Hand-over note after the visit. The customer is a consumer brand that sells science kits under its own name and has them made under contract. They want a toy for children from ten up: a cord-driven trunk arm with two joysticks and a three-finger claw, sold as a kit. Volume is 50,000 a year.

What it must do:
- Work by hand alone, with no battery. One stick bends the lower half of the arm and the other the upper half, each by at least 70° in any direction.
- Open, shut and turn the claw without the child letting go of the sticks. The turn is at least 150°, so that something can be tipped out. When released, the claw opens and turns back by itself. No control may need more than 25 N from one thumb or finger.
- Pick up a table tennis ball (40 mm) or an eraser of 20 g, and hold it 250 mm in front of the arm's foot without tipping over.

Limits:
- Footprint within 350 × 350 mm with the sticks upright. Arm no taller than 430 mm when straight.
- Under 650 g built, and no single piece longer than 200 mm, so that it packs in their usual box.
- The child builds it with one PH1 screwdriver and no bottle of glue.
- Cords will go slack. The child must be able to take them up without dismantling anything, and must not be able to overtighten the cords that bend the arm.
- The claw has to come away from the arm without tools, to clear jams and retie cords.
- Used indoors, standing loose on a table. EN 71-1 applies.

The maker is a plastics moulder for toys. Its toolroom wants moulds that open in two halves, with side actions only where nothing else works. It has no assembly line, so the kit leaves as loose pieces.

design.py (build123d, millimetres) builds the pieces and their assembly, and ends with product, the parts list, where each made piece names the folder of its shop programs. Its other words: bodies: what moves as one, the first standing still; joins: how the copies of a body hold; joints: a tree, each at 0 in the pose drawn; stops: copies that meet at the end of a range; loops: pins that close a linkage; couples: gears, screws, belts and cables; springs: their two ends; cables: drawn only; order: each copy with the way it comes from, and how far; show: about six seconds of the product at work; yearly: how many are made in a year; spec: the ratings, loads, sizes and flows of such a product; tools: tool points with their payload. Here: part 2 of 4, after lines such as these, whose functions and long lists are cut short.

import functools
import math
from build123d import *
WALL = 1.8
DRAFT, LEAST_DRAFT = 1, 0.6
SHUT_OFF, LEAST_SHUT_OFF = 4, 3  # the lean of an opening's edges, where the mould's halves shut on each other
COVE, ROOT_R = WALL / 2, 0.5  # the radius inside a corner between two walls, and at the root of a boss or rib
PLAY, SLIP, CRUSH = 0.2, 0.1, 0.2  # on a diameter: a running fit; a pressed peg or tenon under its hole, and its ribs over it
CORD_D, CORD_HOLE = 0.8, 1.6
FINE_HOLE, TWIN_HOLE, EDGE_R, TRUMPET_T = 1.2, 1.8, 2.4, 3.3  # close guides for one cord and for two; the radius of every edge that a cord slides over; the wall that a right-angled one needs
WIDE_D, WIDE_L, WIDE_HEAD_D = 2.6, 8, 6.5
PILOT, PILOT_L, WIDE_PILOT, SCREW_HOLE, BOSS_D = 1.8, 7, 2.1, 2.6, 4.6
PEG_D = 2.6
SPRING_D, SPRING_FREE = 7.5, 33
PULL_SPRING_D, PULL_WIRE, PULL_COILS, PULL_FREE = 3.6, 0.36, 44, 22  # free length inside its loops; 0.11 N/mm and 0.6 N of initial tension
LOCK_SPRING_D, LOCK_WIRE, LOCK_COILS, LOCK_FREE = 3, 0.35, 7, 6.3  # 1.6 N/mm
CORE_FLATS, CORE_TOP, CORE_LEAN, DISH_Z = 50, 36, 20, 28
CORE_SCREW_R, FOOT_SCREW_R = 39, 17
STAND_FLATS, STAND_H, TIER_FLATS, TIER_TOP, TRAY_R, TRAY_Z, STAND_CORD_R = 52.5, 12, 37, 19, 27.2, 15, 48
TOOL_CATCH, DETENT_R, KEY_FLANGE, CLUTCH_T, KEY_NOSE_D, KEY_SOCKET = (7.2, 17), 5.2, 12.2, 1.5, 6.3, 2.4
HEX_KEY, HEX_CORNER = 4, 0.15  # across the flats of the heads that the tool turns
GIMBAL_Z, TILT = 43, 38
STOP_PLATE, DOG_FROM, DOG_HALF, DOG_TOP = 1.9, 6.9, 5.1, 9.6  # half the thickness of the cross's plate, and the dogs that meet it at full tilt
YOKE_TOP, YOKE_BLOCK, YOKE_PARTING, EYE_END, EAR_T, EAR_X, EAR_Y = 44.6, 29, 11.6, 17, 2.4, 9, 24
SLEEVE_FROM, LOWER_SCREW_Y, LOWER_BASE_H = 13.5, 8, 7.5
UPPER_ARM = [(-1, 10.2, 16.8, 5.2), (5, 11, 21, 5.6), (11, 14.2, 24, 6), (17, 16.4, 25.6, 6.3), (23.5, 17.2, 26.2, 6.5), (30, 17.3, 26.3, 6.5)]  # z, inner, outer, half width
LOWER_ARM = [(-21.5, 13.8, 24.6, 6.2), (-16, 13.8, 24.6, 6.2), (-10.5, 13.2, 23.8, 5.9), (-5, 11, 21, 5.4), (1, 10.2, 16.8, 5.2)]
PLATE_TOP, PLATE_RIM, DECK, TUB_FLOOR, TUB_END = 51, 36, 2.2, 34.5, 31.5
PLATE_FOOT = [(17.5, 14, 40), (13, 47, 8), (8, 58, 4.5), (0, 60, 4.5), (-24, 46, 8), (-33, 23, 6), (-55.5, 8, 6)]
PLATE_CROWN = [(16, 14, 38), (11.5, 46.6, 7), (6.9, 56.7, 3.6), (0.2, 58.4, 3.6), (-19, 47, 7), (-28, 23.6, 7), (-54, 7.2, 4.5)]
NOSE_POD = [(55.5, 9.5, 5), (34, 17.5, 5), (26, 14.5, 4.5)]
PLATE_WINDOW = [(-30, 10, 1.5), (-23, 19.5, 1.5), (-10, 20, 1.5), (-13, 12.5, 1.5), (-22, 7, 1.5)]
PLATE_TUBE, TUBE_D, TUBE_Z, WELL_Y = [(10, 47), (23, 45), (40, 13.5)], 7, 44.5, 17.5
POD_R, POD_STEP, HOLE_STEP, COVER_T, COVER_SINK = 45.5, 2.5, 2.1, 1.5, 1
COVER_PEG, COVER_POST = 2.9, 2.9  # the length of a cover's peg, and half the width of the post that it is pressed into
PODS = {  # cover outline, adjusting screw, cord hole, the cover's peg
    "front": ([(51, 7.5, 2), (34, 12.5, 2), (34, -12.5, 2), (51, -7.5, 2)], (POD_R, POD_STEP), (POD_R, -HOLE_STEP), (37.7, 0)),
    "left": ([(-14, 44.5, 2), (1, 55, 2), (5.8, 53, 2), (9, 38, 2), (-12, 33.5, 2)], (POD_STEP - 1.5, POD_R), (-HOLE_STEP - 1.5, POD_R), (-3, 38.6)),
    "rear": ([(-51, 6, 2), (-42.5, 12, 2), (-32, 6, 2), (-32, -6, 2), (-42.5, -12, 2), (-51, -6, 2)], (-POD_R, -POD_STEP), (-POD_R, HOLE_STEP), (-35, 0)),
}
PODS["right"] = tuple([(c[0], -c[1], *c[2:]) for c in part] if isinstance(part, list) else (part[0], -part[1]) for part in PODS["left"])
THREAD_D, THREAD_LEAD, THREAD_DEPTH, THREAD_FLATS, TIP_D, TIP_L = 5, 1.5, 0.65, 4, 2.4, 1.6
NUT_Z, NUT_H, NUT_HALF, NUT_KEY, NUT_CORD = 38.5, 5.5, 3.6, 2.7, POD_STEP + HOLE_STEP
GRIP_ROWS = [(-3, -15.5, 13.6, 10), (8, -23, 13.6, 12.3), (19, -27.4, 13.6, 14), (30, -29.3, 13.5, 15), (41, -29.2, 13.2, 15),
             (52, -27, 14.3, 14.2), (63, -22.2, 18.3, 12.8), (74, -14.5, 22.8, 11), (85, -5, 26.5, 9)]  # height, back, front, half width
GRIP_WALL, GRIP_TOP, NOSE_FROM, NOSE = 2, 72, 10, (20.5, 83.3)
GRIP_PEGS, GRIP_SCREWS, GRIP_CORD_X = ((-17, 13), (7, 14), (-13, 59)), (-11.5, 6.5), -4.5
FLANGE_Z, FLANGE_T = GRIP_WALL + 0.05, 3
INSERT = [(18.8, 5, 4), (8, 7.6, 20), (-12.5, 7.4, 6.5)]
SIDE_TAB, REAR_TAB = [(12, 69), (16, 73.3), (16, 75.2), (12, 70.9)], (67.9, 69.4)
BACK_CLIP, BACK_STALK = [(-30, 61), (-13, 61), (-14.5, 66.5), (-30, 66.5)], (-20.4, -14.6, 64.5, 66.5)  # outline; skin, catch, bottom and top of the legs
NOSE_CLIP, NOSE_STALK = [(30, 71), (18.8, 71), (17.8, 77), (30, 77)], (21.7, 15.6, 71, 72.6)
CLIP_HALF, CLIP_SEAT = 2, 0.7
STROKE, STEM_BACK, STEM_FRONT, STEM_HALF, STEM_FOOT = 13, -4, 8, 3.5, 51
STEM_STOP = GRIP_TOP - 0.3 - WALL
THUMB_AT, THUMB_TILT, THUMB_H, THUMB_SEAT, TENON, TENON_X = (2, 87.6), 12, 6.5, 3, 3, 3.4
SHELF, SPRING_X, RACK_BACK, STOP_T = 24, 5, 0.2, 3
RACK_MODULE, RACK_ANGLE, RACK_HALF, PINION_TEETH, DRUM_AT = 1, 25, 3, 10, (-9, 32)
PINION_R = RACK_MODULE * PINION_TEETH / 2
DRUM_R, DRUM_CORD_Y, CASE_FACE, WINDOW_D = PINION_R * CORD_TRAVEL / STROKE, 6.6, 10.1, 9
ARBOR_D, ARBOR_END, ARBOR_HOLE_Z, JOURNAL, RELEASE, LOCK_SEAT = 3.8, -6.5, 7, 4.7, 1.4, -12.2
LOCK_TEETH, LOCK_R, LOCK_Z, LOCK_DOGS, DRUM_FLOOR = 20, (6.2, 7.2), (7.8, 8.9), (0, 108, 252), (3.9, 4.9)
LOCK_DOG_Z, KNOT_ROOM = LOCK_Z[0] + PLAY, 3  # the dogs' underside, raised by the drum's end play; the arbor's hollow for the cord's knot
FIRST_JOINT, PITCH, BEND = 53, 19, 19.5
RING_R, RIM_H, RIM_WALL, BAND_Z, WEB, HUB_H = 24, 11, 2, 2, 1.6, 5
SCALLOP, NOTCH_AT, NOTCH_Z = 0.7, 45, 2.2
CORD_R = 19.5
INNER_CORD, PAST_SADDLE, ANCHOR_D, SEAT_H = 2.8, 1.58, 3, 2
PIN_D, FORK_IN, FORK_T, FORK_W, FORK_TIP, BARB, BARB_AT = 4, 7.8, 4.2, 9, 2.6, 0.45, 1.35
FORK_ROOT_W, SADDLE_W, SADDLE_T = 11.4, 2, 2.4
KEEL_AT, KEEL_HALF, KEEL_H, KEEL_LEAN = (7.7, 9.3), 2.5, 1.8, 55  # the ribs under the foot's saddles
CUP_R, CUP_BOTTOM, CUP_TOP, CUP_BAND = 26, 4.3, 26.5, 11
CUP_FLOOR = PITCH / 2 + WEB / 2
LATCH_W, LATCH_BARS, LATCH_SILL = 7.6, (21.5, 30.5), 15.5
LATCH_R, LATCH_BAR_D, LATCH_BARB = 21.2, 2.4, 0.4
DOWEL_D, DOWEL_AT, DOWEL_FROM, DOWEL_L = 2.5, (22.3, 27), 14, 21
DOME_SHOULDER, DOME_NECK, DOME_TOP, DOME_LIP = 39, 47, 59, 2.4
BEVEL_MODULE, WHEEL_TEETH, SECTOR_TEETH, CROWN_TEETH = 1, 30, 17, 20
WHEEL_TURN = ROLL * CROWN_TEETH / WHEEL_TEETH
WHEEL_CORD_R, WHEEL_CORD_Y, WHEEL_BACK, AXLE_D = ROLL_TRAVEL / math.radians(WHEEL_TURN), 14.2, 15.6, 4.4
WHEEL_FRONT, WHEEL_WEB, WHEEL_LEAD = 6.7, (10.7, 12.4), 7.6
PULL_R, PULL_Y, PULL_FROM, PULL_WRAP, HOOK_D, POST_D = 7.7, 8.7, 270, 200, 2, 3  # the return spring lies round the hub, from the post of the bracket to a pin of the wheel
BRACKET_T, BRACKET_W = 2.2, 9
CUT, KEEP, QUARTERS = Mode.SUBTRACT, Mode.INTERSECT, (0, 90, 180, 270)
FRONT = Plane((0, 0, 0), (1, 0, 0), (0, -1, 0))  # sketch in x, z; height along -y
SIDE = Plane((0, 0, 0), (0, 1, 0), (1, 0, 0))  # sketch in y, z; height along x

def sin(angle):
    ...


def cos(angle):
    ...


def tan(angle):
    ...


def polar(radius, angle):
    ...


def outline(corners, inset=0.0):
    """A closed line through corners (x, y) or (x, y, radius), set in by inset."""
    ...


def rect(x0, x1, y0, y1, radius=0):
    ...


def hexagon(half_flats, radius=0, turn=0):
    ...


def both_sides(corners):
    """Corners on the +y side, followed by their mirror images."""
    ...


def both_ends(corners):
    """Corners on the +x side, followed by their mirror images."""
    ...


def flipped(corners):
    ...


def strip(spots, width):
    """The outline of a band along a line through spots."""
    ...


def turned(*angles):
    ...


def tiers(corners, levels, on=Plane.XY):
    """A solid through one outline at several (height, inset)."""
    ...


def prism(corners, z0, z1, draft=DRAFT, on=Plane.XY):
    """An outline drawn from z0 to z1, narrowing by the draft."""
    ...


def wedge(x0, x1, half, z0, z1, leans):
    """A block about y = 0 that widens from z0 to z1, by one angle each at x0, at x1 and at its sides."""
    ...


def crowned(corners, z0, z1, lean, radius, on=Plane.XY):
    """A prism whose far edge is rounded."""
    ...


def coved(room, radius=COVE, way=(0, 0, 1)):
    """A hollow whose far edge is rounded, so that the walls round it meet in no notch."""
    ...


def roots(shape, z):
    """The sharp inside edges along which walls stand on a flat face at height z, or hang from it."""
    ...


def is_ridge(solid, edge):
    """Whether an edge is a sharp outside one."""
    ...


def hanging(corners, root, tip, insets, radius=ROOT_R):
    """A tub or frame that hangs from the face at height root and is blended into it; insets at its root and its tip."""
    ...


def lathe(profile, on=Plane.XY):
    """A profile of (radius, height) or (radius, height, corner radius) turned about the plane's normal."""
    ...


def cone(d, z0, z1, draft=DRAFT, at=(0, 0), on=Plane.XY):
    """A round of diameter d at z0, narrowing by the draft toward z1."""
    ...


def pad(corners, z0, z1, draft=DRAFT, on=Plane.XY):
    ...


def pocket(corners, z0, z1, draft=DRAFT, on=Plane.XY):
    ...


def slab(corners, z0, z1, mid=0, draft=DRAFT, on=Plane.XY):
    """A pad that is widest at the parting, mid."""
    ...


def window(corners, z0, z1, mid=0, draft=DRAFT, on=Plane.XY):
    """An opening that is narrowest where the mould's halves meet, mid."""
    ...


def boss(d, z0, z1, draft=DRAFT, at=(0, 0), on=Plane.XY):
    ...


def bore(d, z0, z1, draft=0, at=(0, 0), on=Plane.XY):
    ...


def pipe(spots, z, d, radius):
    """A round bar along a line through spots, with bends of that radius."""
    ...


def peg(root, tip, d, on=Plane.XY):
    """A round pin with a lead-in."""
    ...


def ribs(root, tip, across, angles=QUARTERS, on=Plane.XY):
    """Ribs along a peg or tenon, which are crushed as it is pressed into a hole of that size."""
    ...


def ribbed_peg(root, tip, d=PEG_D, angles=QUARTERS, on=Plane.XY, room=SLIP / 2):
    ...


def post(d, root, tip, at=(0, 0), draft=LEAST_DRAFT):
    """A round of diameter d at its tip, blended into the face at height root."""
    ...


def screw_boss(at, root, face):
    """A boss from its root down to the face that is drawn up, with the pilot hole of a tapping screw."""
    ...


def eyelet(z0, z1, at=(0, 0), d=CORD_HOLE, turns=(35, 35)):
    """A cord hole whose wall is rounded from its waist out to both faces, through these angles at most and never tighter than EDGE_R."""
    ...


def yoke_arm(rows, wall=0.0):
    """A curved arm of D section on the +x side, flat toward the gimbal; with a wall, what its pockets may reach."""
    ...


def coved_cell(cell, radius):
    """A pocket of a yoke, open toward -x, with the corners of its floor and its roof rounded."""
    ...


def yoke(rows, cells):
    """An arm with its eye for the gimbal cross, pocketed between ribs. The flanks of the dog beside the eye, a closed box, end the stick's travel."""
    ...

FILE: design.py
def make_upper_yoke():
    """A hollow block with an arm below it and two slotted ears that reach up inside the plate."""
    end, ledge, rise = YOKE_PARTING, PLATE_RIM - 0.4, 3 * tan(LEAST_DRAFT)
    plan = both_sides([(27.2, 9, 3), (18, 15.3, 3), (end, 15.5), (1, 15.3)])
    roof = tiers(rect(-20, 20, YOKE_BLOCK, ledge), [(0, 0.2), (YOKE_PARTING, 0), (30, 0.2)], SIDE)
    step = [(end, ledge, COVE), (end, ledge + 1), (end - 1, ledge + 1), (end - 1, ledge - 1), (30, ledge - 0.2)]  # blends the ears' back into the block's roof
    with BuildPart() as half:
        add(yoke(UPPER_ARM, [(DOG_TOP, 13.8), (15, 21.2), (22.4, YOKE_BLOCK - 0.4)]))
        add(prism(plan, YOKE_BLOCK - 1, ledge + 1, 0) & roof)
        pad(both_ends([(15.3, ledge - 1), (15.3, ledge + 0.2), (EAR_Y - 2.6, YOKE_TOP - EAR_T - 0.6), (EAR_Y - 2.6, YOKE_TOP - 1)]), end, 1, LEAST_DRAFT, SIDE)
        add(prism(step, -16, 16, 0, FRONT) & tiers(plan, [(YOKE_BLOCK, 0.4), (YOKE_TOP, 0.4)]))
        pad(rect(-EAR_Y - 3.5, EAR_Y + 3.5, YOKE_TOP - EAR_T - rise, YOKE_TOP + rise), end, 1, LEAST_DRAFT, SIDE)
        add(coved(prism(both_ends([(13.5, YOKE_BLOCK + WALL, 1.1), (13.5, ledge + 1, 1.1), (EAR_Y - 4.4, YOKE_TOP - EAR_T, 1.1)]), 1, end - WALL, LEAST_DRAFT, SIDE), way=(1, 0, 0)), mode=CUT)
        slot = prism(rect(-14, 14, YOKE_BLOCK + WALL, ledge - 1.6), 1, 27, LEAST_DRAFT, SIDE) & prism(both_sides([(25.4, 7.8, 1.2), (17, 13.1, 1.2), (0, 13.3)]), YOKE_BLOCK, ledge, 0)
        add(coved_cell(slot, COVE), mode=CUT)
        pocket([(0, -1.7), (4.6, -1.5, 1.3), (4.6, 1.5, 1.3), (0, 1.7)], YOKE_BLOCK - 1, YOKE_BLOCK + 3, 0)  # the plunger's cord passes here
        for y, reach, wide in ((-EAR_Y, EAR_X + SCREW_HOLE / 2, SCREW_HOLE / 2), (EAR_Y, EAR_X + SCREW_HOLE / 2, SCREW_HOLE / 2), (0, 8, 2)):
            pocket([(0, y - wide - 0.15), (reach, y - wide, wide - 0.1), (reach, y + wide, wide - 0.1), (0, y + wide + 0.15)], YOKE_TOP - 3, YOKE_TOP + 1, 0)
    return half.part


LOWER_BASE = both_sides([(25.6, 7.5, 3), (YOKE_PARTING, 18), (1.2, 17.6)])


def lower_yoke_room():
    """The hollow under a lower yoke's base."""
    sole = TRAY_Z - GIMBAL_Z
    return coved(tiers([(x, y, 3) for x, y, *_ in LOWER_BASE], [(sole, WALL - 0.2), (sole + LOWER_BASE_H - WALL, WALL)]))


def make_lower_yoke():
    sole = TRAY_Z - GIMBAL_Z
    top, fall = sole + LOWER_BASE_H, 14 * tan(DRAFT)
    roof = tiers(rect(-25, 25, sole - 5, top), [(YOKE_PARTING - 14, fall), (YOKE_PARTING, 0), (SLEEVE_FROM + 0.5, 0), (SLEEVE_FROM + 14, fall)], SIDE)
    sleeve = prism(both_sides([(25.3, 6.9, 4.8), (SLEEVE_FROM, 7.4)]), top - 1, 0, 0) & prism(rect(-9, 9, sole, top + 6), 12, 28, DRAFT, SIDE)
    with BuildPart() as half:
        add(prism(LOWER_BASE, sole, top + 1, 0) & roof)
        add(sleeve - prism(rect(-4.4, 4.4, top + 0.6, 0), 13, 22.6, DRAFT, SIDE) - yoke_arm(LOWER_ARM, WALL / 2))
        add(yoke(LOWER_ARM, [(top + 0.6, -14.6), (-13.4, -DOG_TOP)]))
        add(lower_yoke_room(), mode=CUT)
        post(BOSS_D, top - WALL, sole, (LOWER_SCREW_Y, 0))
        bore(PILOT, sole, top - WALL, at=(LOWER_SCREW_Y, 0))
    return half.part


def plate_body(inset, top):
    """The plate's main body from its rim up to top, set in by inset."""
    share = (top - PLATE_RIM) / (PLATE_TOP - 1.2 - PLATE_RIM)
    crown = [tuple(a + (b - a) * min(share, 1) for a, b in zip(foot, head)) for foot, head in zip(PLATE_FOOT, PLATE_CROWN)]
    levels = [(PLATE_FOOT, PLATE_RIM, inset), *([(crown, top, inset)] if inset else [(crown, top - 1.8, 0), (crown, top - 0.55, 0.55), (crown, top, 1.7)])]
    return Solid.make_loft([outline(both_sides(corners), step).moved(Pos(0, 0, z)) for corners, z, step in levels], ruled=True)


def under_bar(line):
    """The room under one of the plate's bars, which cuts an arch in the wall at each of its ends."""
    start, corner, end = (Vector(*spot) for spot in line)
    return prism(strip([tuple(p)[:2] for p in (start, corner, end + (end - corner) * 0.06)], TUBE_D + 2.3), PLATE_RIM, TUBE_Z, SHUT_OFF)


def tub_room(pod, angle):
    """The hollow of one of the plate's tubs, round the post for the cover's peg and the two rails between which the cord nut slides."""
    (cover, screw, hole, socket), seat = PODS[pod], PLATE_TOP - COVER_SINK
    key, inward = math.copysign(NUT_KEY, (Vector(*hole) - Vector(*screw)).dot(Vector(*polar(1, angle + 90)))), -NUT_HALF - SLIP
    rails = lambda *guides: [prism(guide, TUB_FLOOR - 0.2, seat - 2, LEAST_DRAFT, Plane(Pos(*screw) * Rot(0, 0, angle))) for guide in guides]
    stud = prism(rect(-COVER_POST, COVER_POST, -COVER_POST, COVER_POST), seat, TUB_FLOOR - 0.2, -LEAST_DRAFT, Plane((*socket, 0)))
    plain = tiers(cover, [(seat, 1.1), (TUB_FLOOR, 1.4)])
    room = plain.cut(stud, *rails(rect(inward - 1.5, inward, -25, 25), rect(-inward - 1.1, 25, key - 0.75, key + 0.75))).solid()
    room = room.fillet(ROOT_R, [edge for edge in room.edges() if edge.length > 10 and abs((edge % 0.5).Z) > 0.99 and is_ridge(room, edge)])
    return (room & coved(plain, ROOT_R, (0, 0, -1))).cut(*rails(rect(inward - 1, inward + 1.1, key - 0.75, key + 0.75)))


def make_plate():
    under, nose, neck, seat = PLATE_TOP - DECK, both_sides(NOSE_POD), rect(12, 31, -12, 12), PLATE_TOP - COVER_SINK
    with BuildPart() as plate:
        add(plate_body(0, PLATE_TOP))
        add(crowned(nose, PLATE_RIM, PLATE_TOP, 5.5, 1.5))
        pad(neck, PLATE_RIM, PLATE_TOP - 5, 5)
        add(lathe([(0, PLATE_TOP - 5.5), (3.6, PLATE_TOP - 5.5), (3.2, PLATE_TOP - 3.2, 1.5), (0, PLATE_TOP - 3.2)], Plane((21.6, 0, 0))))
        for side, line in ((1, PLATE_TUBE), (-1, flipped(PLATE_TUBE))):
            start, corner, end = (Vector(*spot) for spot in line)
            add(under_bar(line), mode=CUT)
            add(pipe(line, TUBE_Z, TUBE_D, 8))
            for root, reach in ((start, 6), (end, 8)):
                collar = Plane((root.X, root.Y, TUBE_Z), (0, 0, 1), corner - root)
                add(lathe([(0, reach - 2.5), (TUBE_D / 2 + 0.45, reach - 2.5), (TUBE_D / 2 + 0.45, reach), (0, reach)], collar))
            groove = strip([tuple(p)[:2] for p in (start + (corner - start) * 0.28, corner, end + (corner - end) * 0.13)], 3.4)
            add(coved(prism([(*p, r) for p, r in zip(groove, (0, 8 + side * 1.7, 0, 0, 8 - side * 1.7, 0))], TUBE_Z - 4, TUBE_Z + 1.5)), mode=CUT)
        add(coved(plate_body(WALL, under)), mode=CUT)
        add(coved(tiers(nose, [(PLATE_RIM, WALL), (under, WALL + (under - PLATE_RIM) * tan(5.5))])), mode=CUT)
        add(coved(prism(rect(10, 33, WALL - 12, 12 - WALL), PLATE_RIM, PLATE_TOP - 5 - WALL, 5)), mode=CUT)
        for side, opening in ((1, PLATE_WINDOW), (-1, flipped(PLATE_WINDOW))):
            add(hanging(opening, under, YOKE_TOP + 0.4, (-1.5, -1.2)))
            pocket(opening, PLATE_TOP, YOKE_TOP + 0.4, 3)
            add(prism(strip([(-30, side * 17.8), (-12, side * 8.2)], 2.8), YOKE_TOP + 0.4, under + 0.2, 10) & tiers(opening, [(YOKE_TOP, -0.5), (PLATE_TOP, -0.5)]))
            post(10.2, under, YOKE_TOP + 0.4, (0, side * WELL_Y), 3)
            add(coved(cone(8, PLATE_TOP, YOKE_TOP + 1.8, 5, (0, side * WELL_Y)), ROOT_R, (0, 0, -1)), mode=CUT)
            pocket(strip([(-12, side * 28.5), (9, side * 32)], 1), PLATE_TOP + 0.1, PLATE_TOP - 0.35)
            for x in (-EAR_X, EAR_X):
                post(BOSS_D, under, YOKE_TOP, (x, side * EAR_Y))
                bore(PILOT, YOKE_TOP, PLATE_TOP - 0.9, at=(x, side * EAR_Y))
        for pod, angle in zip(PODS, QUARTERS):
            cover, screw, hole, socket = PODS[pod]
            add(tiers(cover, [(seat, -0.15), (PLATE_TOP, -0.2)]), mode=CUT)
            add(hanging(cover, under, TUB_END, (-0.3, 0)))
            add(tub_room(pod, angle), mode=CUT)
            bore(TIP_D + PLAY, TUB_FLOOR, TUB_FLOOR - TIP_L, at=screw)
            eyelet(TUB_END, TUB_FLOOR, hole, 1.3)
            bore(PEG_D, seat - 3, seat, at=socket)
            bore(PEG_D + 0.4, TUB_END, seat - 3, LEAST_DRAFT, socket)
        for x in GRIP_SCREWS:
            bore(WIDE_D + 0.3, under, PLATE_TOP, at=(x, 0))
        eyelet(under, PLATE_TOP, (GRIP_CORD_X, 0), 2)
    return plate.part


def pod_cover(name):
    cover, screw, _, socket = PODS[name]
    seat = PLATE_TOP - COVER_SINK
    with BuildPart() as lid:
        add(crowned(cover, seat, seat + COVER_T, 3, 0.5))
        with Locations(Pos(*screw) * Rot(0, 0, QUARTERS[list(PODS).index(name)])):
            pocket(both_sides([(12, 3.9), (-3.3, 3.25, 3.1)]), seat, seat + COVER_T, -20)
        ribbed_peg(seat, seat - COVER_PEG, on=Plane((*socket, 0)))
    return lid.part


def make_front_cover():
    return pod_cover("front")


def make_rear_cover():
    return pod_cover("rear")


def make_left_cover():
    return pod_cover("left")


def make_right_cover():
    return pod_cover("right")


def thread(z, turn, root, crest, slack=0.0):
    """A right-handed rib of trapezoidal section, between two radii, that starts on +x at height z."""
    half = lambda r: THREAD_LEAD / 4 - slack + (r - (THREAD_D - THREAD_DEPTH) / 2) * tan(20)
    section = Face(outline([(root, z - half(root)), (crest, z - half(crest)), (crest, z + half(crest)), (root, z + half(root))])).rotate(Axis.X, 90)
    return Solid.sweep(section, Wire([Edge.make_helix(THREAD_LEAD, THREAD_LEAD * turn / 360, THREAD_D / 2, (0, 0, z))]), is_frenet=True)


THREAD_AT, THREAD_TOP = NUT_Z + (NUT_H - THREAD_LEAD) / 2, PLATE_TOP - COVER_SINK - PLAY - 1.3


def make_adjusting_screw():
    """Stands on its tip in a tub of the plate. The tool turns it either way, which moves the cord nut over 8.5; its lead of 6 degrees locks itself."""
    r, collar = THREAD_D / 2, PLATE_TOP - COVER_SINK - PLAY
    with BuildPart() as screw:
        add(lathe([(0, TUB_FLOOR + 0.3), (r - 0.8, TUB_FLOOR + 0.3), (r, TUB_FLOOR + 1.1), (r, collar - 1), (0, collar - 1)]))
        for k in range(-5, 4):
            add(thread(THREAD_AT + k * THREAD_LEAD, 360, r + 0.1, r - THREAD_DEPTH), mode=CUT)
        with turned(0, 180):
            pocket(rect(THREAD_FLATS / 2, r + 1, -r, r), TUB_FLOOR, collar, 0)
        add(lathe([(0, TUB_FLOOR - TIP_L), (TIP_D / 2 - 0.3, TUB_FLOOR - TIP_L), (TIP_D / 2, TUB_FLOOR - TIP_L + 0.3), (TIP_D / 2, TUB_FLOOR + 0.5), (0, TUB_FLOOR + 0.5)]))
        add(lathe([(0, THREAD_TOP), (4, THREAD_TOP), (4, collar), (0, collar)]))
        pad(hexagon(HEX_KEY / 2, HEX_CORNER), collar, PLATE_TOP + 2.2, 0)
    return screw.part


def make_cord_nut():
    """Rides on an adjusting screw, on one turn of thread, and between the rails of its tub. The cord is knotted in its hollow."""
    top, r = NUT_Z + NUT_H, (THREAD_D + PLAY) / 2
    side = [(NUT_HALF, NUT_HALF, 3.2), (NUT_HALF, 0.85 - NUT_KEY), (NUT_HALF - 1.1, 0.85 - NUT_KEY), (NUT_HALF - 1.1, -0.85 - NUT_KEY), (NUT_HALF, -0.85 - NUT_KEY), (NUT_HALF, -NUT_CORD - 2.1, 2.2)]
    with BuildPart() as nut:
        pad(both_ends(side), NUT_Z, top, LEAST_DRAFT)
        bore(2 * r, NUT_Z, top)
        add(thread(THREAD_AT, 330, r + 0.2, r - THREAD_DEPTH, 0.07))
        bore(1.1, NUT_Z, top, at=(0, -NUT_CORD))
        bore(2.3, top, top - 2.5, DRAFT, (0, -NUT_CORD))
    return nut.part


# ---------------------------------------------------------------- handles
@functools.cache
def grip(inset):
    """The skin of a handle on its -y side, set in by inset. It runs a little past the seam."""
    past, rows = 1.5 + inset / 4, []
    for k, (z, back, front, half) in enumerate(GRIP_ROWS):
        below, above = GRIP_ROWS[max(k - 1, 0)], GRIP_ROWS[min(k + 1, len(GRIP_ROWS) - 1)]
        back, front = (x + way * inset * math.hypot(1, (above[i] - below[i]) / (above[0] - below[0])) for x, way, i in ((back, 1, 1), (front, -1, 2)))
        spots = [Vector((back + front) / 2 + (front - back) / 2 * math.copysign(abs(cos(a)) ** 0.88, cos(a)), past - (half - inset + past) * abs(sin(a)) ** 0.88, z) for a in (0, 20, 42, 66, 90, 114, 138, 160, 180)]
        skin = Edge.make_spline(spots, [Vector(-0.2, -6, 0), Vector(-0.2, 6, 0)], parameters=list(range(9)), scale=False)
        rows.append(Wire([skin, Edge.make_line(spots[-1], spots[0])]))
    return Solid.make_loft(rows)


def relief(corners, depth):
    """What a recess of this outline takes from a handle's skin."""
    return prism(corners, -0.5, 20, -LEAST_DRAFT, FRONT) - grip(depth)


def grown(corners, by):
    return [(v.X, v.Y) for v in (edge @ 0 for edge in outline(corners, -by).order_edges())]


GRIP_PROFILE = [(-40, 0), (40, 0), (40, 66), (*NOSE, 2.6), (NOSE_FROM, GRIP_TOP, 6), (-40, GRIP_TOP)]


def insert_opening():
    """The opening in the top of a handle."""
    return tiers(both_sides(INSERT), [(GRIP_TOP - 3, -0.15), (GRIP_TOP + 15, -0.15)])


@functools.cache
def handle_shell(windowed):
    """The -y half of a handle. The half with the window has sockets, the other has pegs."""
    profile = GRIP_PROFILE
    shield = [(-6, -1), (20, -1), (20, 45.5), (11.5, 46, 1.5)]
    fall = 18 * tan(LEAST_DRAFT)
    stop = STEM_STOP - STOP_T - STROKE
    rib = lambda corners, y=0.1: prism(corners, y, 17, -LEAST_DRAFT, FRONT)
    stud = lambda d, at, y=0.0: cone(d, y, 17, -LEAST_DRAFT, at, FRONT)
    inside = [rib(rect(-8.5, 10.5, stop - 1.3, stop)) - prism(rect(STEM_BACK - 0.25, STEM_FRONT + 0.25, 40, 60), -1, STEM_HALF + 0.15, LEAST_DRAFT, FRONT),  # guide and stop of the stem
              rib(rect(STEM_BACK - 2.8, STEM_BACK - 1.4, stop - 9, stop - 1), 0.3),  # gusset under the stop
              rib([(RACK_BACK + 0.25, SHELF - 1.4), (14, SHELF - 1.4), (14, SHELF + 1.6), (RACK_BACK + 1.4, SHELF + 1.6), (RACK_BACK + 0.25, SHELF + 0.4)]) - cone(SPRING_D + 0.4, SHELF, SHELF + 3, 0, (SPRING_X, 0)),  # spring seat, which also backs the rack
              *[rib(rect(*sorted((catch, 1.5 * skin)), z0, z1), CLIP_HALF) for skin, catch, z0, z1 in (BACK_STALK, NOSE_STALK)],
              *[stud(BOSS_D + 0.2 if windowed else 3.6, at) for at in GRIP_PEGS],
              stud(WINDOW_D + 3, DRUM_AT, CASE_FACE) if windowed else stud(ARBOR_D + 2.8, DRUM_AT, RACK_HALF + PLAY)]
    room = (grip(GRIP_WALL) & tiers(profile, [(-0.6, GRIP_WALL), (17.4, GRIP_WALL + fall)], FRONT)).cut(*inside)
    with BuildPart() as half:
        add(grip(0))
        add(grip(-1.1) & prism(shield, -0.5, 20, LEAST_DRAFT, FRONT))
        add(tiers(profile, [(0, 0), (18, fall)], FRONT), mode=KEEP)
        add(room, mode=CUT)
        add(relief([(3, 44, 2), (10, 47.5), (25, 47.5), (25, 69.5), (18.5, 69.5)], 0.6), mode=CUT)  # finger scoop
        add(relief(strip([(-12, 64.5), (-6.5, 64.5), (-4.5, 61), (-5, 49), (-10, 34) if not windowed else (-13, 43), (-17.5, 20) if not windowed else (-19.5, 28), (-27, 11)], 0.9), 0.35), mode=CUT)
        for z, x in ((9, 3), (18, 5.5), (27, 8.5)):
            add(relief(strip([(x, z - 1), (x + 2, z), (18, z)], 0.9), -0.7), mode=CUT)
        for clip, (skin, catch, z0, z1) in ((BACK_CLIP, BACK_STALK), (NOSE_CLIP, NOSE_STALK)):
            add(relief(grown(clip, 0.1), CLIP_SEAT + 0.1), mode=CUT)
            add(prism(rect(*sorted((catch / 1.1, skin * 1.1)), z0 - 0.1, z1 + 0.1), -1, CLIP_HALF + 0.05, 0, FRONT), mode=CUT)
        add(insert_opening(), mode=CUT)
        add(prism(grown(SIDE_TAB, 0.1), 4, 14, -LEAST_DRAFT, FRONT), mode=CUT)
        add(prism(rect(-22, -13, REAR_TAB[0] - 0.1, REAR_TAB[1] + 0.1), -1, 3.1, LEAST_DRAFT, FRONT), mode=CUT)
        add(prism(rect(GRIP_SCREWS[0] - 3, GRIP_SCREWS[1] + 3, -3, 3, 2.9), -1, GRIP_WALL + 0.5, 0), mode=CUT)
        if windowed:
            x, z = DRUM_AT
            add(relief([(x - 3, z + 2, 1), (x - 2, z + 10, 5), (x + 7, z + 14, 2), (x + 7.5, z + 8, 2), (x + 3, z + 2, 1)], 0.5), mode=CUT)
            add(lathe([(0, 9), (WINDOW_D / 2, 9), (WINDOW_D / 2, CASE_FACE + 2.8), (7.5, 17), (0, 17)], Plane(FRONT.location * Pos(x, z))), mode=CUT)
            add([lathe([(0, -1), (PEG_D / 2, -1), (PEG_D / 2, 2.6), (1, 7), (0, 7)], Plane(FRONT.location * Pos(*at))) for at in GRIP_PEGS], mode=CUT)
        else:
            bore(ARBOR_D + 0.05, RACK_HALF, RELEASE - ARBOR_END, LEAST_DRAFT, DRUM_AT, FRONT)
            bore(LOCK_SPRING_D + 0.15, -ARBOR_END, -LOCK_SEAT, 0, DRUM_AT, FRONT)
            for at in GRIP_PEGS:
                ribbed_peg(0, -2.6, on=Plane(FRONT.location * Pos(*at)), room=0.35)  # slim, so that the ribs take up the scatter of their pitch
    return half.part

def make_left_inner_shell():
    return handle_shell(True)


def make_right_outer_shell():
    return handle_shell(False)


def make_right_inner_shell():
    return handle_shell(True).mirror(Plane.XZ)


def make_left_outer_shell():
    return handle_shell(False).mirror(Plane.XZ)


def seam_clip(corners, stalk):
    """A patch over the seam of a handle, with a barbed leg for each half."""
    skin, catch, z0, z1 = stalk
    inward, back = -math.copysign(1, skin), CLIP_HALF - 0.05
    at = lambda depth, y: (catch + inward * depth, y)
    leg = [(skin + inward * 0.2, back - 1.1), (skin + inward * 0.6, back), at(0.1, back), at(0.1, back + 0.65), at(0.4, back + 0.65), at(2, back), at(2, back - 1.1)]
    with BuildPart() as clip:
        half = (grip(-0.4) & prism(corners, 0, 20, 0, FRONT)) - grip(CLIP_SEAT)
        add([half, half.mirror(Plane.XZ)])
        pad(leg, z0, z1, 0)
        pad(flipped(leg), z0, z1, 0)
    return clip.part


def make_back_clip():
    return seam_clip(BACK_CLIP, BACK_STALK)


def make_nose_clip():
    return seam_clip(NOSE_CLIP, NOSE_STALK)


def under_top(depth):
    """What lies deeper than this under the top of a handle."""
    profile = [(-40, 40), (40, 40), (40, NOSE[1] + (40 - NOSE[0]) * (NOSE[1] - GRIP_TOP) / (NOSE[0] - NOSE_FROM)), (NOSE_FROM, GRIP_TOP, 6), (-40, GRIP_TOP)]
    return tiers(profile, [(-15, depth), (15, depth)], FRONT)


def make_handle_top():
    plan = prism(both_sides(INSERT), 60, 90, 0)
    (x0, z0), (x1, z1) = SIDE_TAB[:2]
    with BuildPart() as top:
        add((plan & under_top(0.3)) - under_top(0.3 + WALL))
        for side in (-1, 1):
            add(plan & under_top(1) & prism([(x0, z0), (x1, z1), (x1, 90), (x0, 90)], side * 4.4, side * 9, 0, FRONT))
            add(prism(SIDE_TAB, side * 4.4, side * 12, 0, FRONT) & prism([(x0 - 1, 0), (x0 - 1, -side * 10.4), (x1 + 1, -side * 9), (x1 + 1, 0)], 60, 90, 0))
        add(plan & prism(rect(-14, -10.8, -3, 3), REAR_TAB[0], STEM_STOP + 0.5, 0))
        pad(rect(-18.4, -10.8, -3, 3), *REAR_TAB, 0)
        pocket(rect(STEM_BACK - 0.15, STEM_FRONT + 0.15, -STEM_HALF - 0.15, STEM_HALF + 0.15, 0.3), 65, 80, 0)
        pocket(rect(-11, -5.2, -4.5, 4.5, 2.7), GRIP_TOP, GRIP_TOP - 0.7)
        add(prism([(13, -3, 0.6), (17, 0, 0.6), (13, 3, 0.6)], 60, 90, 0) - under_top(0.8), mode=CUT)
    return top.part


def make_handle_foot():
    """The plate's screws draw its flange onto the floors of both halves of a handle; its bosses stop short of the plate."""
    with BuildPart() as foot:
        pad(rect(-15.6, 10.4, -7.2, 7.2, 7), FLANGE_Z, FLANGE_Z + FLANGE_T)
        for x in GRIP_SCREWS:
            add(lathe([(0, PLAY), (2.7, PLAY), (2.8, FLANGE_Z), (2.6, 7), (0, 7)], Plane((x, 0, 0))))
            bore(WIDE_PILOT, 0, 7, at=(x, 0))
        eyelet(FLANGE_Z, FLANGE_Z + FLANGE_T, (GRIP_CORD_X, 0), 2.2)
    return foot.part


THUMB = Pos(THUMB_AT[0], 0, THUMB_AT[1]) * Rot(0, -THUMB_TILT, 0)


def make_plunger_stem():
    pitch, line = math.pi * RACK_MODULE, DRUM_AT[0] + PINION_R
    tip, root, thick = line - 0.8 * RACK_MODULE, line + 1.25 * RACK_MODULE, pitch / 4 - 0.06
    teeth = [(x, DRUM_AT[1] + k * pitch + way * (thick + (x - line) * tan(RACK_ANGLE))) for k in range(-1, 6) for x, way in ((root, -1), (tip, -1), (tip, 1), (root, 1))]
    seat = lambda x: (x, THUMB_AT[1] + THUMB_SEAT / cos(THUMB_TILT) + (x - THUMB_AT[0]) * tan(THUMB_TILT))
    with BuildPart() as stem:
        slab([(STEM_BACK, STEM_FOOT), (STEM_FRONT, STEM_FOOT), seat(STEM_FRONT), seat(STEM_BACK)], -STEM_HALF, STEM_HALF, draft=LEAST_DRAFT, on=FRONT)
        for side in (-1, 1):
            pocket(rect(STEM_BACK + 1.6, STEM_FRONT - 1.6, STEM_FOOT + 1.8, STEM_STOP - 1, 1), side * STEM_HALF, side * 1, on=FRONT)
        pad([(root, SHELF - 4), *teeth, (root, STEM_FOOT + 1), (RACK_BACK, STEM_FOOT + 1), (RACK_BACK, SHELF - 4)], -RACK_HALF, RACK_HALF, 0, FRONT)
        pad(rect(STEM_BACK - 3, STEM_BACK + 1, STEM_STOP - STOP_T, STEM_STOP), -2.5, 2.5, 0, FRONT)
        add(peg(STEM_FOOT + 0.5, STEM_FOOT - 8, 4, Plane((SPRING_X, 0, 0))))
        half = (TENON - SLIP) / 2
        for x in (-TENON_X, TENON_X):
            pad(rect(x - half, x + half, -half, half), THUMB_SEAT - 0.5, THUMB_SEAT + 2.6, 0, Plane(THUMB))
            add(ribs(THUMB_SEAT - 0.5, THUMB_SEAT + 2.6, TENON, on=Plane(THUMB * Pos(x, 0, 0))))
        add(stem_core(), mode=CUT)
    return stem.part


def stem_core():
    """The groove down the front of a plunger's post, which keeps its walls even."""
    return prism(rect(-1.7, 1.7, STEM_STOP + 0.5, THUMB_AT[1] + 0.2, 0.5), STEM_FRONT + 0.1, STEM_BACK + WALL, DRAFT, SIDE)


def make_thumb_cap():
    plan = rect(-11.5, 11.5, -7.5, 7.5, 6)
    with BuildPart() as cap:
        add(crowned(plan, 0, THUMB_H, 6, 3.4))
        add(crowned(rect(-9.9, 9.9, -5.9, 5.9, 4.4), 0, THUMB_H - 1.7, 6, 1.8), mode=CUT)
        for x in (-TENON_X, TENON_X):
            pad(rect(x - 2.7, x + 2.7, -2.7, 2.7, 0.6), THUMB_H - 1.5, THUMB_SEAT)
            pocket(rect(x - TENON / 2, x + TENON / 2, -TENON / 2, TENON / 2), THUMB_SEAT, THUMB_SEAT + 2.8, 0)
            pocket(rect(x - 1.9, x + 1.9, -1.9, 1.9), THUMB_H, THUMB_SEAT + 2.8)
        pocket([(4, -0.1), (6.5, 1.8), (13, 1.8), (13, -0.1)], -9, 9, 0, FRONT)
    return cap.part


def flank(pitch_r, module, pressure, radius):
    """Half the angle that an involute tooth spans at a radius, less its backlash."""
    involute = lambda r: math.tan(a := math.acos(min(pitch_r * cos(pressure) / r, 1))) - a
    return math.degrees((math.pi / 4 - 0.06) * module / pitch_r + involute(pitch_r) - involute(radius))


def tooth(pitch_r, module, pressure=20):
    """One tooth on the +x axis, reaching a little into its wheel."""
    base, root, tip = max(pitch_r * cos(pressure), pitch_r - 1.2 * module), pitch_r - 1.6 * module, pitch_r + module
    up = [Vector(*polar(r, flank(pitch_r, module, pressure, r))) for r in (base, (base + tip) / 2, tip)]
    up.insert(0, Vector(root, up[0].Y))
    down = [Vector(p.X, -p.Y) for p in up]
    return Wire([Edge.make_line(down[0], up[0]), Edge.make_line(up[0], up[1]), Edge.make_three_point_arc(*up[1:]), Edge.make_line(up[3], down[3]),
                 Edge.make_three_point_arc(*down[:0:-1]), Edge.make_line(down[1], down[0])])


def dog_windows(bottom):
    """The openings through which the mould forms the undersides of the drum's dogs."""
    return [wedge(LOCK_R[0] + 0.05, LOCK_R[1] + 0.1, 0.55, LOCK_DOG_Z, bottom, (LEAST_SHUT_OFF, LEAST_DRAFT, LEAST_SHUT_OFF)).rotate(Axis.Z, angle) for angle in LOCK_DOGS]


def make_cord_drum():
    """Pinion and drum in one, about z. The cord comes in through a notch and ends on the arbor, whose teeth stand between the three dogs inside the rim."""
    r, (back, floor), end = DRUM_R - CORD_D / 2, DRUM_FLOOR, LOCK_Z[1]
    with BuildPart() as drum:
        boss(2 * (PINION_R - 1.25 * RACK_MODULE), -RACK_HALF, back, 0)
        with PolarLocations(0, PINION_TEETH, 180 / PINION_TEETH):
            add(Solid.extrude(Face(tooth(PINION_R, RACK_MODULE, RACK_ANGLE)).moved(Pos(0, 0, -RACK_HALF)), (0, 0, RACK_HALF + back)))
        add(lathe([(0, back), (r + 1.3, back), (r + 1.3, floor), (r + 0.03, floor), (r - 0.03, end), (LOCK_R[1] + 0.1, end), (LOCK_R[1] + 0.03, floor), (0, floor)]))
        add(dog_windows(back - 0.1), mode=CUT)
        with turned(*LOCK_DOGS):
            pad(rect(LOCK_R[0] + 0.1, LOCK_R[1] + 0.4, -0.5, 0.5), LOCK_DOG_Z, end, 0)
        bore(ARBOR_D + PLAY, floor, -RACK_HALF, LEAST_DRAFT)
        with turned(170):
            pocket(both_ends([(0.7, end + 0.1), (0.55, floor + 0.6)]), LOCK_R[0], r + 1, 0, SIDE)
    return drum.part


def make_drum_case():
    r, roof, back = DRUM_R + 1.2, LOCK_Z[1] + PLAY, DRUM_FLOOR[0]
    with BuildPart() as case:
        add(lathe([(r + 0.1, back), (r + 1.3, back), (r + 1.1, CASE_FACE, 1.2), (0, CASE_FACE), (0, roof), (r - 0.1, roof, 0.3)]))
        ribbed_peg(CASE_FACE, CASE_FACE + 2.5, WINDOW_D, range(0, 360, 60))
        bore(JOURNAL + PLAY, roof, CASE_FACE + 2.5)
        bore(KEY_NOSE_D + 0.4, CASE_FACE + 2.5, CASE_FACE + PLAY, DRAFT)
        with turned(118, 242):
            pocket(both_ends([(2.6, back - 0.1), (2.4, roof - 0.6)]), r - 1, r + 3, 0, SIDE)  # the cord leaves by one of these
    return case.part


def make_drum_arbor():
    """The drum's axle, on which the plunger's cord ends. Its head lies below the handle's skin.

    Pushed in by the tool with 3 N, it leaves the drum's dogs and turns either way, 0.7 of cord a tooth; its spring locks it again.
    """
    head, (z0, z1), (root, tip) = CASE_FACE + PLAY + RELEASE, LOCK_Z, LOCK_R
    with BuildPart() as arbor:
        boss(ARBOR_D, z0, ARBOR_END, LEAST_DRAFT)
        boss(2 * tip - PLAY, z0, z1, 0)
        with PolarLocations(0, LOCK_TEETH):
            pocket(rect(root, tip + 1, -0.6, 0.6), z0, z1, 0)
        boss(JOURNAL + 1.4, z1, z1 + PLAY, 0)
        bore(KNOT_ROOM, z0, z1 + PLAY, 20, ((ARBOR_D + SLIP + KNOT_ROOM) / 2, 0))  # the knot lies in here, clear of the drum's floor
        boss(JOURNAL, z1, head, 0)
        pad(hexagon(HEX_KEY / 2, HEX_CORNER), head, head + KEY_SOCKET + SLIP, 0)
        bore(1.1, -3, 3, at=(0, ARBOR_HOLE_Z), on=SIDE)
    return arbor.part


# ---------------------------------------------------------------- spine
def fork_windows(pivot, web):
    """The openings under the barbs of two forks, through which the far half of the mould forms them."""
    way = math.copysign(1, pivot - web)
    opening = wedge(FORK_IN + SADDLE_T, FORK_IN + FORK_T + 0.03, PIN_D / 2 + 0.15, pivot + way * BARB_AT, web - way * 3, (LEAST_SHUT_OFF, LEAST_SHUT_OFF, LEAST_DRAFT))
    return [opening.rotate(Axis.Z, a + 90 * (way > 0)) for a in (0, 180)]


def forks(pivot, web):
    """Two forks that stand on a web and click over the pins of a cross: at +-y above the web, at +-x below it.

    The cords draw each pin onto a saddle; the tapered prongs on either side of it take only the twist, and spring from the level of the hub.
    """
    way, r = math.copysign(1, pivot - web), (PIN_D + PLAY) / 2
    at = lambda x, z: (x, pivot + way * z)
    root = (HUB_H - PITCH) / 2
    levels = ((web, FORK_ROOT_W, 0.1), (pivot + way * FORK_TIP, FORK_W, -0.03))
    back = lambda z: FORK_IN + FORK_T + (BARB_AT + way * (pivot - z)) * tan(LEAST_SHUT_OFF)  # runs on into the leaning face of the window
    with BuildPart() as fork:
        add(Solid.make_loft([outline(rect(-w / 2, w / 2, FORK_IN - grow, back(z), 0.6)).moved(Pos(0, 0, z)) for z, w, grow in levels], ruled=True))
        pocket(both_ends([(*at(r, -r), r - 0.05), at(r + 0.05, BARB_AT), at(r + 0.5, FORK_TIP + 0.1)]), -15, 0, 0, FRONT)
        for side in (-1, 1):
            pocket([at(side * SADDLE_W / 2, -0.2), (*at(side * (SADDLE_W / 2 + 0.08), root), 0.45), (*at(side * (r - 0.02), root), 0.45), at(side * (r + 0.06), -0.2)], -15, 0, 0, FRONT)
    turns = [a + 90 * (way < 0) for a in (0, 180)]
    with turned(*turns):
        add(fork.part)
    add(fork_windows(pivot, web), mode=CUT)
    with turned(*turns):
        for side in (-1, 1):
            pad([at(side * (r + 0.4), 0), at(side * (r - BARB), BARB_AT), at(side * (r + 0.6), FORK_TIP - 0.2)], -FORK_IN - SADDLE_T - 0.1, -FORK_IN - FORK_T + 0.1, 0, FRONT)


def scallops(low_r, top_r, bottom, top):
    """The two long recesses in the lower edge of a rim, with blunt ends."""
    end = top_r * cos(66)
    band = lathe([(low_r - SCALLOP, bottom - 0.01), (top_r + 2, bottom - 0.01), (top_r + 2, top + 0.5), (top_r - SCALLOP, top + 0.5)])
    recess = band & prism([(end, bottom - 1), (end + 3, top, 4.5), (30, top), (30, bottom - 1)], -30, 30, 0, SIDE)
    add([recess.rotate(Axis.Z, angle) for angle in DIAGONALS[::2]], mode=CUT)


def rim_notches(angles, edge, floor):
    with turned(*angles):
        pocket(both_ends([(2.7, edge + math.copysign(0.1, edge - floor)), (2.3, floor, 0.3)]), RING_R - 3, RING_R + 1, 0, SIDE)


def cord_seats(z, anchored):
    """Four bosses for the bending cords: guide holes, or seats for the anchors where the cords end."""
    with PolarLocations(CORD_R, 4):
        add(lathe([(0, z - 1.6), (2.4, z - 1.6), (3, z), (2.4, z + SEAT_H), (0, z + SEAT_H)]))
        if anchored:
            bore(ANCHOR_D, z + SEAT_H, z - 0.9)
            bore(ANCHOR_D, z - 0.9, z - 1.6, -10)
        else:
            eyelet(z - 1.6, z + SEAT_H, d=CORD_HOLE + 0.2)


def hub(z):
    outer, inner = FORK_IN + FORK_T + 0.3, FORK_IN - 0.3
    slab(rect(-outer, outer, -outer, outer, 6.3), z - HUB_H / 2, z + HUB_H / 2, z)
    window(rect(-inner, inner, -inner, inner, 1.5), z - 3, z + 3, z)
    with turned(*DIAGONALS):
        for side in (-1, 1):
            bore(2.6, z + side * HUB_H / 2, z + side * WEB / 2, 2, (12.3, 0))


def index_lines(bottom, top, low_r, top_r):
    """The two grooves down the outside by which the rings are lined up."""
    with turned(*DIAGONALS[::2]):
        add(Solid.make_loft([outline(rect(r - 0.35, r + 1, -half, half)).moved(Pos(0, 0, z)) for z, r, half in ((bottom - 0.1, low_r, 0.55), (top, top_r, 0.4))], ruled=True), mode=CUT)


DIAGONALS = [NOTCH_AT + 90 * k for k in range(4)]


def cord_notches():
    """The upper cords slant out through these, beside the saddles, to the rim of the next ring."""
    levels = ((-2.1, FORK_IN - 0.6, 0.42), (HUB_H / 2 + 0.7, FORK_IN + SADDLE_T + 0.2, 0.49))
    notch = Solid.make_loft([outline(rect(FORK_IN - 0.4 - half, reach, PAST_SADDLE - half, PAST_SADDLE + half)).moved(Pos(0, 0, z)) for z, reach, half in levels], ruled=True)
    return [notch.rotate(Axis.Z, angle) for angle in QUARTERS]


def ring(clips_above=False, clips_below=False):
    h, inner = RIM_H / 2, RING_R - RIM_WALL
    with BuildPart() as body:
        add(lathe([(0, -WEB / 2), (inner - 0.3, -WEB / 2), (inner - 0.15, -h), (RING_R - 0.3, -h), (RING_R, BAND_Z), (RING_R - 0.1, h), (inner + 0.3, h), (inner - 0.1, WEB / 2), (0, WEB / 2)]))
        scallops(RING_R - 0.3, RING_R, -h, BAND_Z - 0.4)
        hub(0)
        cord_seats(0, clips_above)
        with turned(*DIAGONALS):
            window(both_sides([(20.6, 5, 0.6), (16, 3.6, 0.6)]), -1, 1)
        with turned(*[a + side * 21 for a in DIAGONALS for side in (-1, 1)]):
            slab(rect(12.6, inner + 0.4, -0.6, 0.6), -2, 2.3)
        forks(PITCH / 2, 0)
        forks(-PITCH / 2, 0)
        if clips_above:
            add(cord_notches(), mode=CUT)
        rim_notches(DIAGONALS if clips_above else DIAGONALS[::2], h, NOTCH_Z)
        if clips_below:
            rim_notches(DIAGONALS, -h, -NOTCH_Z)
        index_lines(-h, BAND_Z - 0.4, RING_R - 0.3, RING_R)
    return body.part


def make_ring():
    return ring()


def make_lower_middle_ring():
    return ring(clips_above=True)


def make_upper_middle_ring():
    return ring(clips_below=True)


def make_foot():
    web, inner = FIRST_JOINT - PITCH / 2, RING_R - RIM_WALL
    top = web + RIM_H / 2
    with BuildPart() as foot:
        add(lathe([(0, web - WEB / 2), (inner, web - WEB / 2, COVE), (inner + 0.4, DISH_Z), (RING_R + 0.3, DISH_Z), (RING_R - 0.1, top), (inner + 0.3, top), (inner - 0.1, web + WEB / 2, COVE), (0, web + WEB / 2)]))
        hub(web)
        cord_seats(web, False)
        forks(FIRST_JOINT, web)
        with turned(90, 270):
            add(wedge(*KEEL_AT, KEEL_HALF, web - HUB_H / 2 - KEEL_H, web - HUB_H / 2, (DRAFT, DRAFT, KEEL_LEAN)))  # carries the pull of all cords past the fork's window
        rim_notches(DIAGONALS[::2], top, web + NOTCH_Z)
        with PolarLocations(0, 4):
            brow = cone(19.4, 21, 26, 0, (0, DISH_Z - 0.5), SIDE) & lathe([(inner + 1, DISH_Z), (RING_R + 0.9, DISH_Z), (RING_R + 0.7, top), (inner + 1, top)])
            add(brow)
            bore(16.4, 19.5, 26, at=(0, DISH_Z - 0.5), on=SIDE)
        with turned(*DIAGONALS[1::2]):
            panel = prism(both_ends([(6.8, DISH_Z + 10, 1.5), (7.2, top + 1)]), 20, 26, 0, SIDE) - cone(2 * RING_R - 1.2, DISH_Z, top + 2, LEAST_DRAFT)
            add(panel, mode=CUT)
        for angle in DIAGONALS[::2]:
            screw_boss(polar(FOOT_SCREW_R, angle), web - WEB / 2, DISH_Z)
    return foot.part


def cross(holes):
    """The grip and roll cords share a close hole at its centre, where no bend changes their length."""
    half = FORK_IN - 0.7
    with BuildPart() as body:
        slab(rect(-half, half, -half, half, 4), -2.9, 2.9)
        for side in (-1, 1):
            pocket(rect(1.7 - half, half - 1.7, 1.7 - half, half - 1.7, 2.4), side * 2.9, side * 1.4)
        with PolarLocations(0, 4):
            slab(rect(half - 1.5, FORK_IN - PLAY, -3.4, 3.4, 0.5), -3.3, 3.3)
            add(peg(FORK_IN - 1, FORK_IN + FORK_T + 0.4, PIN_D, SIDE))
        if holes:
            with PolarLocations(INNER_CORD, 4):
                eyelet(-1.4, 1.4, d=FINE_HOLE)  # each upper cord rises on the side where it acts, so that the lower section can't throw the upper one sideways
            eyelet(-1.4, 1.4, d=TWIN_HOLE)
        else:
            add(lathe(both_sides([(0, 2.1), (2.9, 2.1), (3.4, 0)])))
            eyelet(-2.1, 2.1, d=TWIN_HOLE, turns=(62, 62))
    return body.part


def make_lower_cross():
    return cross(True)


def make_upper_cross():
    return cross(False)


def make_middle_clip():
    """Clicks into the facing notches of the two middle rings and holds them apart; the cross between the rings keeps them together."""
    floor, inside = PITCH / 2 - NOTCH_Z - 0.05, RING_R - RIM_WALL - 0.45
    shape = both_sides([(RING_R + 2.4, 4.5, 3), (RING_R + 1.2, floor + 1, 0.5), (RING_R + 0.1, floor + 1), (RING_R + 0.1, floor), (inside, floor), (inside - 0.2, floor + 0.45),
                        (inside - 2.4, floor - 0.3), (inside - 2.4, floor - 1.3), (RING_R - 0.4, floor - 1.3, 0.6), (RING_R - 0.4, 1.4, 0.5), (inside - 3, 1.1)])
    with BuildPart() as clip:
        pad(shape, -2, 2, 0, FRONT)
    return clip.part


def make_cord_anchor():
    """The cord's end is knotted in its hollow."""
    with BuildPart() as anchor:
        add(crowned(rect(-2, 2, -3.3, 3.3, 1.6), 0, 3.6, DRAFT, 0.5))
        ribbed_peg(0, -2.8, ANCHOR_D)
        bore(1.1, -2.8, 1.2)
        pocket(rect(-1, 1, -2.1, 2.1, 0.8), 3.6, 1.2)
    return anchor.part


# ---------------------------------------------------------------- wrist
LATCHES = DIAGONALS[::2]
DOWELS = [polar(DOWEL_AT[0], a + side * DOWEL_AT[1]) for a in LATCHES for side in (-1, 1)]
WHEEL = Plane((0, 0, CUP_TOP), (0, 0, 1), (*polar(1, NOTCH_AT + 90), 0))


def under_latch_bars(z, bottom):
    """The openings through which the mould forms the lower halves of the two bars that the latches click on."""
    opening = wedge(LATCH_R - LATCH_BAR_D / 2, LATCH_R + LATCH_BAR_D / 2, LATCH_W / 2 + 0.4, z, bottom, (LEAST_SHUT_OFF, LEAST_SHUT_OFF, DRAFT))
    return [opening.rotate(Axis.Z, angle) for angle in LATCHES]


def latch_bars(z, bottom):
    add(under_latch_bars(z, bottom), mode=CUT)
    with turned(*LATCHES):
        boss(LATCH_BAR_D, -LATCH_W / 2 - 0.8, LATCH_W / 2 + 0.8, 0, (LATCH_R, z), FRONT)


def cup_slot():
    """The slot in the cup's rim in which a latch swings."""
    return prism(rect(LATCH_R - 3, CUP_R + 1, -LATCH_W / 2 - PLAY, LATCH_W / 2 + PLAY), LATCH_SILL, CUP_TOP, -LEAST_DRAFT)


def dome_slot():
    """The slot in the dome for a latch. Its back leans from the bar up to the roof."""
    return wedge(LATCH_R - LATCH_BAR_D / 2 - PLAY + (LATCH_BARS[1] - CUP_TOP) * tan(2 * SHUT_OFF), CUP_R + 1, LATCH_W / 2 + PLAY + 0.1, CUP_TOP, DOME_NECK, (2 * SHUT_OFF, 0, LEAST_DRAFT))


def make_wrist_cup():
    web, gap = PITCH / 2, LATCH_W / 2 + PLAY
    slot = rect(-BRACKET_W / 2, BRACKET_W / 2, WHEEL_BACK + PLAY - SLIP / 2, WHEEL_BACK + PLAY + BRACKET_T + SLIP / 2)
    with BuildPart() as cup:
        add(lathe([(0, web - WEB / 2), (23.1, web - WEB / 2, COVE), (23.2, CUP_BOTTOM), (CUP_R - 0.9, CUP_BOTTOM), (CUP_R - 0.4, CUP_BAND + 0.5), (CUP_R, CUP_TOP),
                   (CUP_R - WALL, CUP_TOP), (CUP_R - WALL - 0.5, CUP_FLOOR, COVE), (0, CUP_FLOOR)]))
        with turned(*LATCHES):
            for side in (-1, 1):
                pad(rect(LATCH_R - 2.8, CUP_R - WALL + 0.2, side * (gap + 0.8) - 1, side * (gap + 0.8) + 1), CUP_FLOOR, CUP_TOP, LEAST_DRAFT)
        fillet([edge for edge in roots(cup.part, CUP_FLOOR) if abs(edge.center().rotate(Axis.Z, -NOTCH_AT).Y) > gap + 1], ROOT_R)
        scallops(CUP_R - 0.9, CUP_R - 0.4, CUP_BOTTOM, CUP_BAND)
        cord_seats(web, True)
        forks(0, web)
        eyelet(web - WEB / 2, CUP_FLOOR, d=4)
        for at in DOWELS:
            post(BOSS_D - 0.1, CUP_FLOOR, DOWEL_FROM + 5, at, DRAFT)
            bore(DOWEL_D, DOWEL_FROM, DOWEL_FROM + 5, -LEAST_DRAFT, at)
            bore(2, web - WEB / 2 - COVE, DOWEL_FROM - 1, DRAFT, (at[0] * 0.98, at[1] * 0.98))
        with turned(*LATCHES):
            pad(rect(LATCH_R + 1, CUP_R - WALL, -gap - 0.5, gap + 0.5), CUP_FLOOR, LATCH_SILL, 0)  # backs the wall under the slot
            add(cup_slot(), mode=CUT)
        latch_bars(LATCH_BARS[0], CUP_BOTTOM)
        with turned(NOTCH_AT):
            add(tiers(slot, [(CUP_FLOOR, -1.4), (CUP_FLOOR + 3, -1.3)]))  # socket of the wheel's bracket
            pocket(slot, CUP_FLOOR, CUP_FLOOR + 3, 0)
            pad(rect(-6.5, -1, WHEEL_FRONT - 1.6, WHEEL_FRONT - PLAY), CUP_FLOOR, 17)  # keeps the wheel on its axle
            boss(6.4, web, CUP_FLOOR - 2.8, 10, (WHEEL_LEAD, WHEEL_CORD_Y))
            eyelet(CUP_FLOOR - 2.8, CUP_FLOOR, (WHEEL_LEAD, WHEEL_CORD_Y), turns=(65, 15))
        index_lines(CUP_BOTTOM, 15.6, CUP_R - 0.9, CUP_R - 0.3)
    return cup.part


def make_latch():
    """A link with two seats: it swings on the cup's bar and clicks over the dome's. The stiff outer jaws carry the pull, the thin inner ones are its springs."""
    seat, mouth, root = (LATCH_BAR_D + PLAY) / 2, LATCH_R - 2, LATCH_R + 3.3
    jaws = [(mouth, 3.5, 0.4), (mouth, seat + 0.4), (mouth + 0.9, seat), (LATCH_R + seat, seat, 1.05), (LATCH_R + seat, 0.2), (root, 0.2, 0.5), (root, -seat, 0.5), (LATCH_R - 0.3, -seat),
            (LATCH_R - 1.15, seat - LATCH_BAR_D + LATCH_BARB), (mouth, -seat - 0.1), (mouth, -seat - 0.9), (root, -seat - 0.9, 0.6)]
    low, high = LATCH_BARS
    shape = [*((r, high + z, *rest) for r, z, *rest in jaws), *((r, low - z, *rest) for r, z, *rest in jaws[::-1]),
             (26.4, low - 3.5, 2), (26.4, low + 1, 3), (28.2, 27, 1.5), (28.4, 36, 0.8), (26.4, 36, 0.5), (25.4, high + 3.5, 0.5)]
    with BuildPart() as latch:
        slab(shape, -LATCH_W / 2, LATCH_W / 2, draft=LEAST_DRAFT, on=FRONT)
        for z in (32.2, 34.2):
            slab(rect(27.8, 28.7, z - 0.5, z + 0.5, 0.35), -2, 2, draft=LEAST_DRAFT, on=FRONT)
        for side in (-1, 1):
            pocket([(25.3, 25.4, 0.3), (27.2, 27.4, 0.4), (27.4, 34, 0.3), (26.8, 34, 0.2), (25.3, 31.5, 0.3)], side * LATCH_W / 2, side * 2.2, 2, FRONT)
    return latch.part


def make_locating_pin():
    with BuildPart() as dowel:
        ribbed_peg(5, 0, DOWEL_D)
        add(peg(5, DOWEL_L, DOWEL_D - SLIP / 2))
    return dowel.part


def bevel_teeth(teeth, mate, turn, count):
    """So many teeth of a bevel gear about z, whose cones meet at the origin; they run on past both ends of the face."""
    cone_angle, reach = math.degrees(math.atan2(teeth, mate)), BEVEL_MODULE * math.hypot(teeth, mate) / 2
    virtual = reach * tan(cone_angle)
    section = tooth(virtual, BEVEL_MODULE).moved(Rot(0, cone_angle, 0) * Pos(-virtual, 0, reach))
    one = Solid.make_loft([section.transform_geometry(Matrix([[k, 0, 0, 0], [0, k, 0, 0], [0, 0, k, 0], [0, 0, 0, 1]])) for k in (0.6, 1.25)], ruled=True)
    root = cone_angle - math.degrees(math.atan2(1.25 * BEVEL_MODULE, reach))
    return lathe([(0, 1), (tan(root), 1), (24 * tan(root), 24), (0, 24)]).fuse(*[one.rotate(Axis.Z, turn + 360 * k / teeth) for k in range(count)])


def sector(start, end):
    """What lies between two angles about z, less than half a turn apart."""
    return prism([(0, 0), *(polar(30, start + (end - start) * k / 4) for k in range(5))], 0, 30, 0)


def make_roll_wheel():
    """A bevel sector with an arc for the cord behind it and the return spring round its hub. The ends of its slot stop it on the bracket's post."""
    r, hub_r, (front, back) = WHEEL_CORD_R - CORD_D / 2, PULL_R - PULL_SPRING_D / 2 - 0.05, WHEEL_WEB
    half, arc = POST_D / 2, [polar(PULL_R, PULL_FROM - WHEEL_TURN * k / 2) for k in range(3)]
    with BuildPart() as wheel:
        add(bevel_teeth(WHEEL_TEETH, CROWN_TEETH, -WHEEL_TURN - 3 * 360 / WHEEL_TEETH, SECTOR_TEETH))
        add(lathe([(10.8, WHEEL_FRONT), (15.2, WHEEL_FRONT), (15.4, 13), (10.8, 13)]), mode=KEEP)
        add(lathe([(9.8, WHEEL_FRONT), (11.1, WHEEL_FRONT), (11.4, 11), (11.4, 13), (9.8, 13), (9.7, back), (3.7, back), (3.6, WHEEL_BACK), (0, WHEEL_BACK), (0, 7.4), (3.4, 7.4), (3.45, front),
                   (hub_r - 1.25, front), (hub_r - 1.2, WHEEL_FRONT + 0.2), (hub_r - 0.07, WHEEL_FRONT + 0.2), (hub_r, front), (9.7, front)]))
        add(lathe([(r - 1.5, back - 0.2), (9.9, back - 0.2), (9.9, 13), (r + 0.03, 13), (r - 0.03, WHEEL_BACK), (r - 1.4, WHEEL_BACK)]) & sector(-62, 112))
        with BuildSketch(Plane.XY.offset(front)):
            SlotArc(Edge.make_three_point_arc(*arc), 2 * half + PLAY)
        extrude(amount=13 - front, mode=CUT)
        bore(AXLE_D + PLAY, 7.4, WHEEL_BACK)
        add(peg(front + 0.2, WHEEL_FRONT + 0.2, HOOK_D, Plane((*polar(PULL_R, PULL_FROM + PULL_WRAP), 0))))
        pocket(both_ends([(0.7, WHEEL_BACK + 0.1), (0.5, 13.2)]), r - 2, r + 1, 0, Plane(Rot(0, 0, -45) * SIDE.location))  # notch for the cord's knot
    return wheel.part
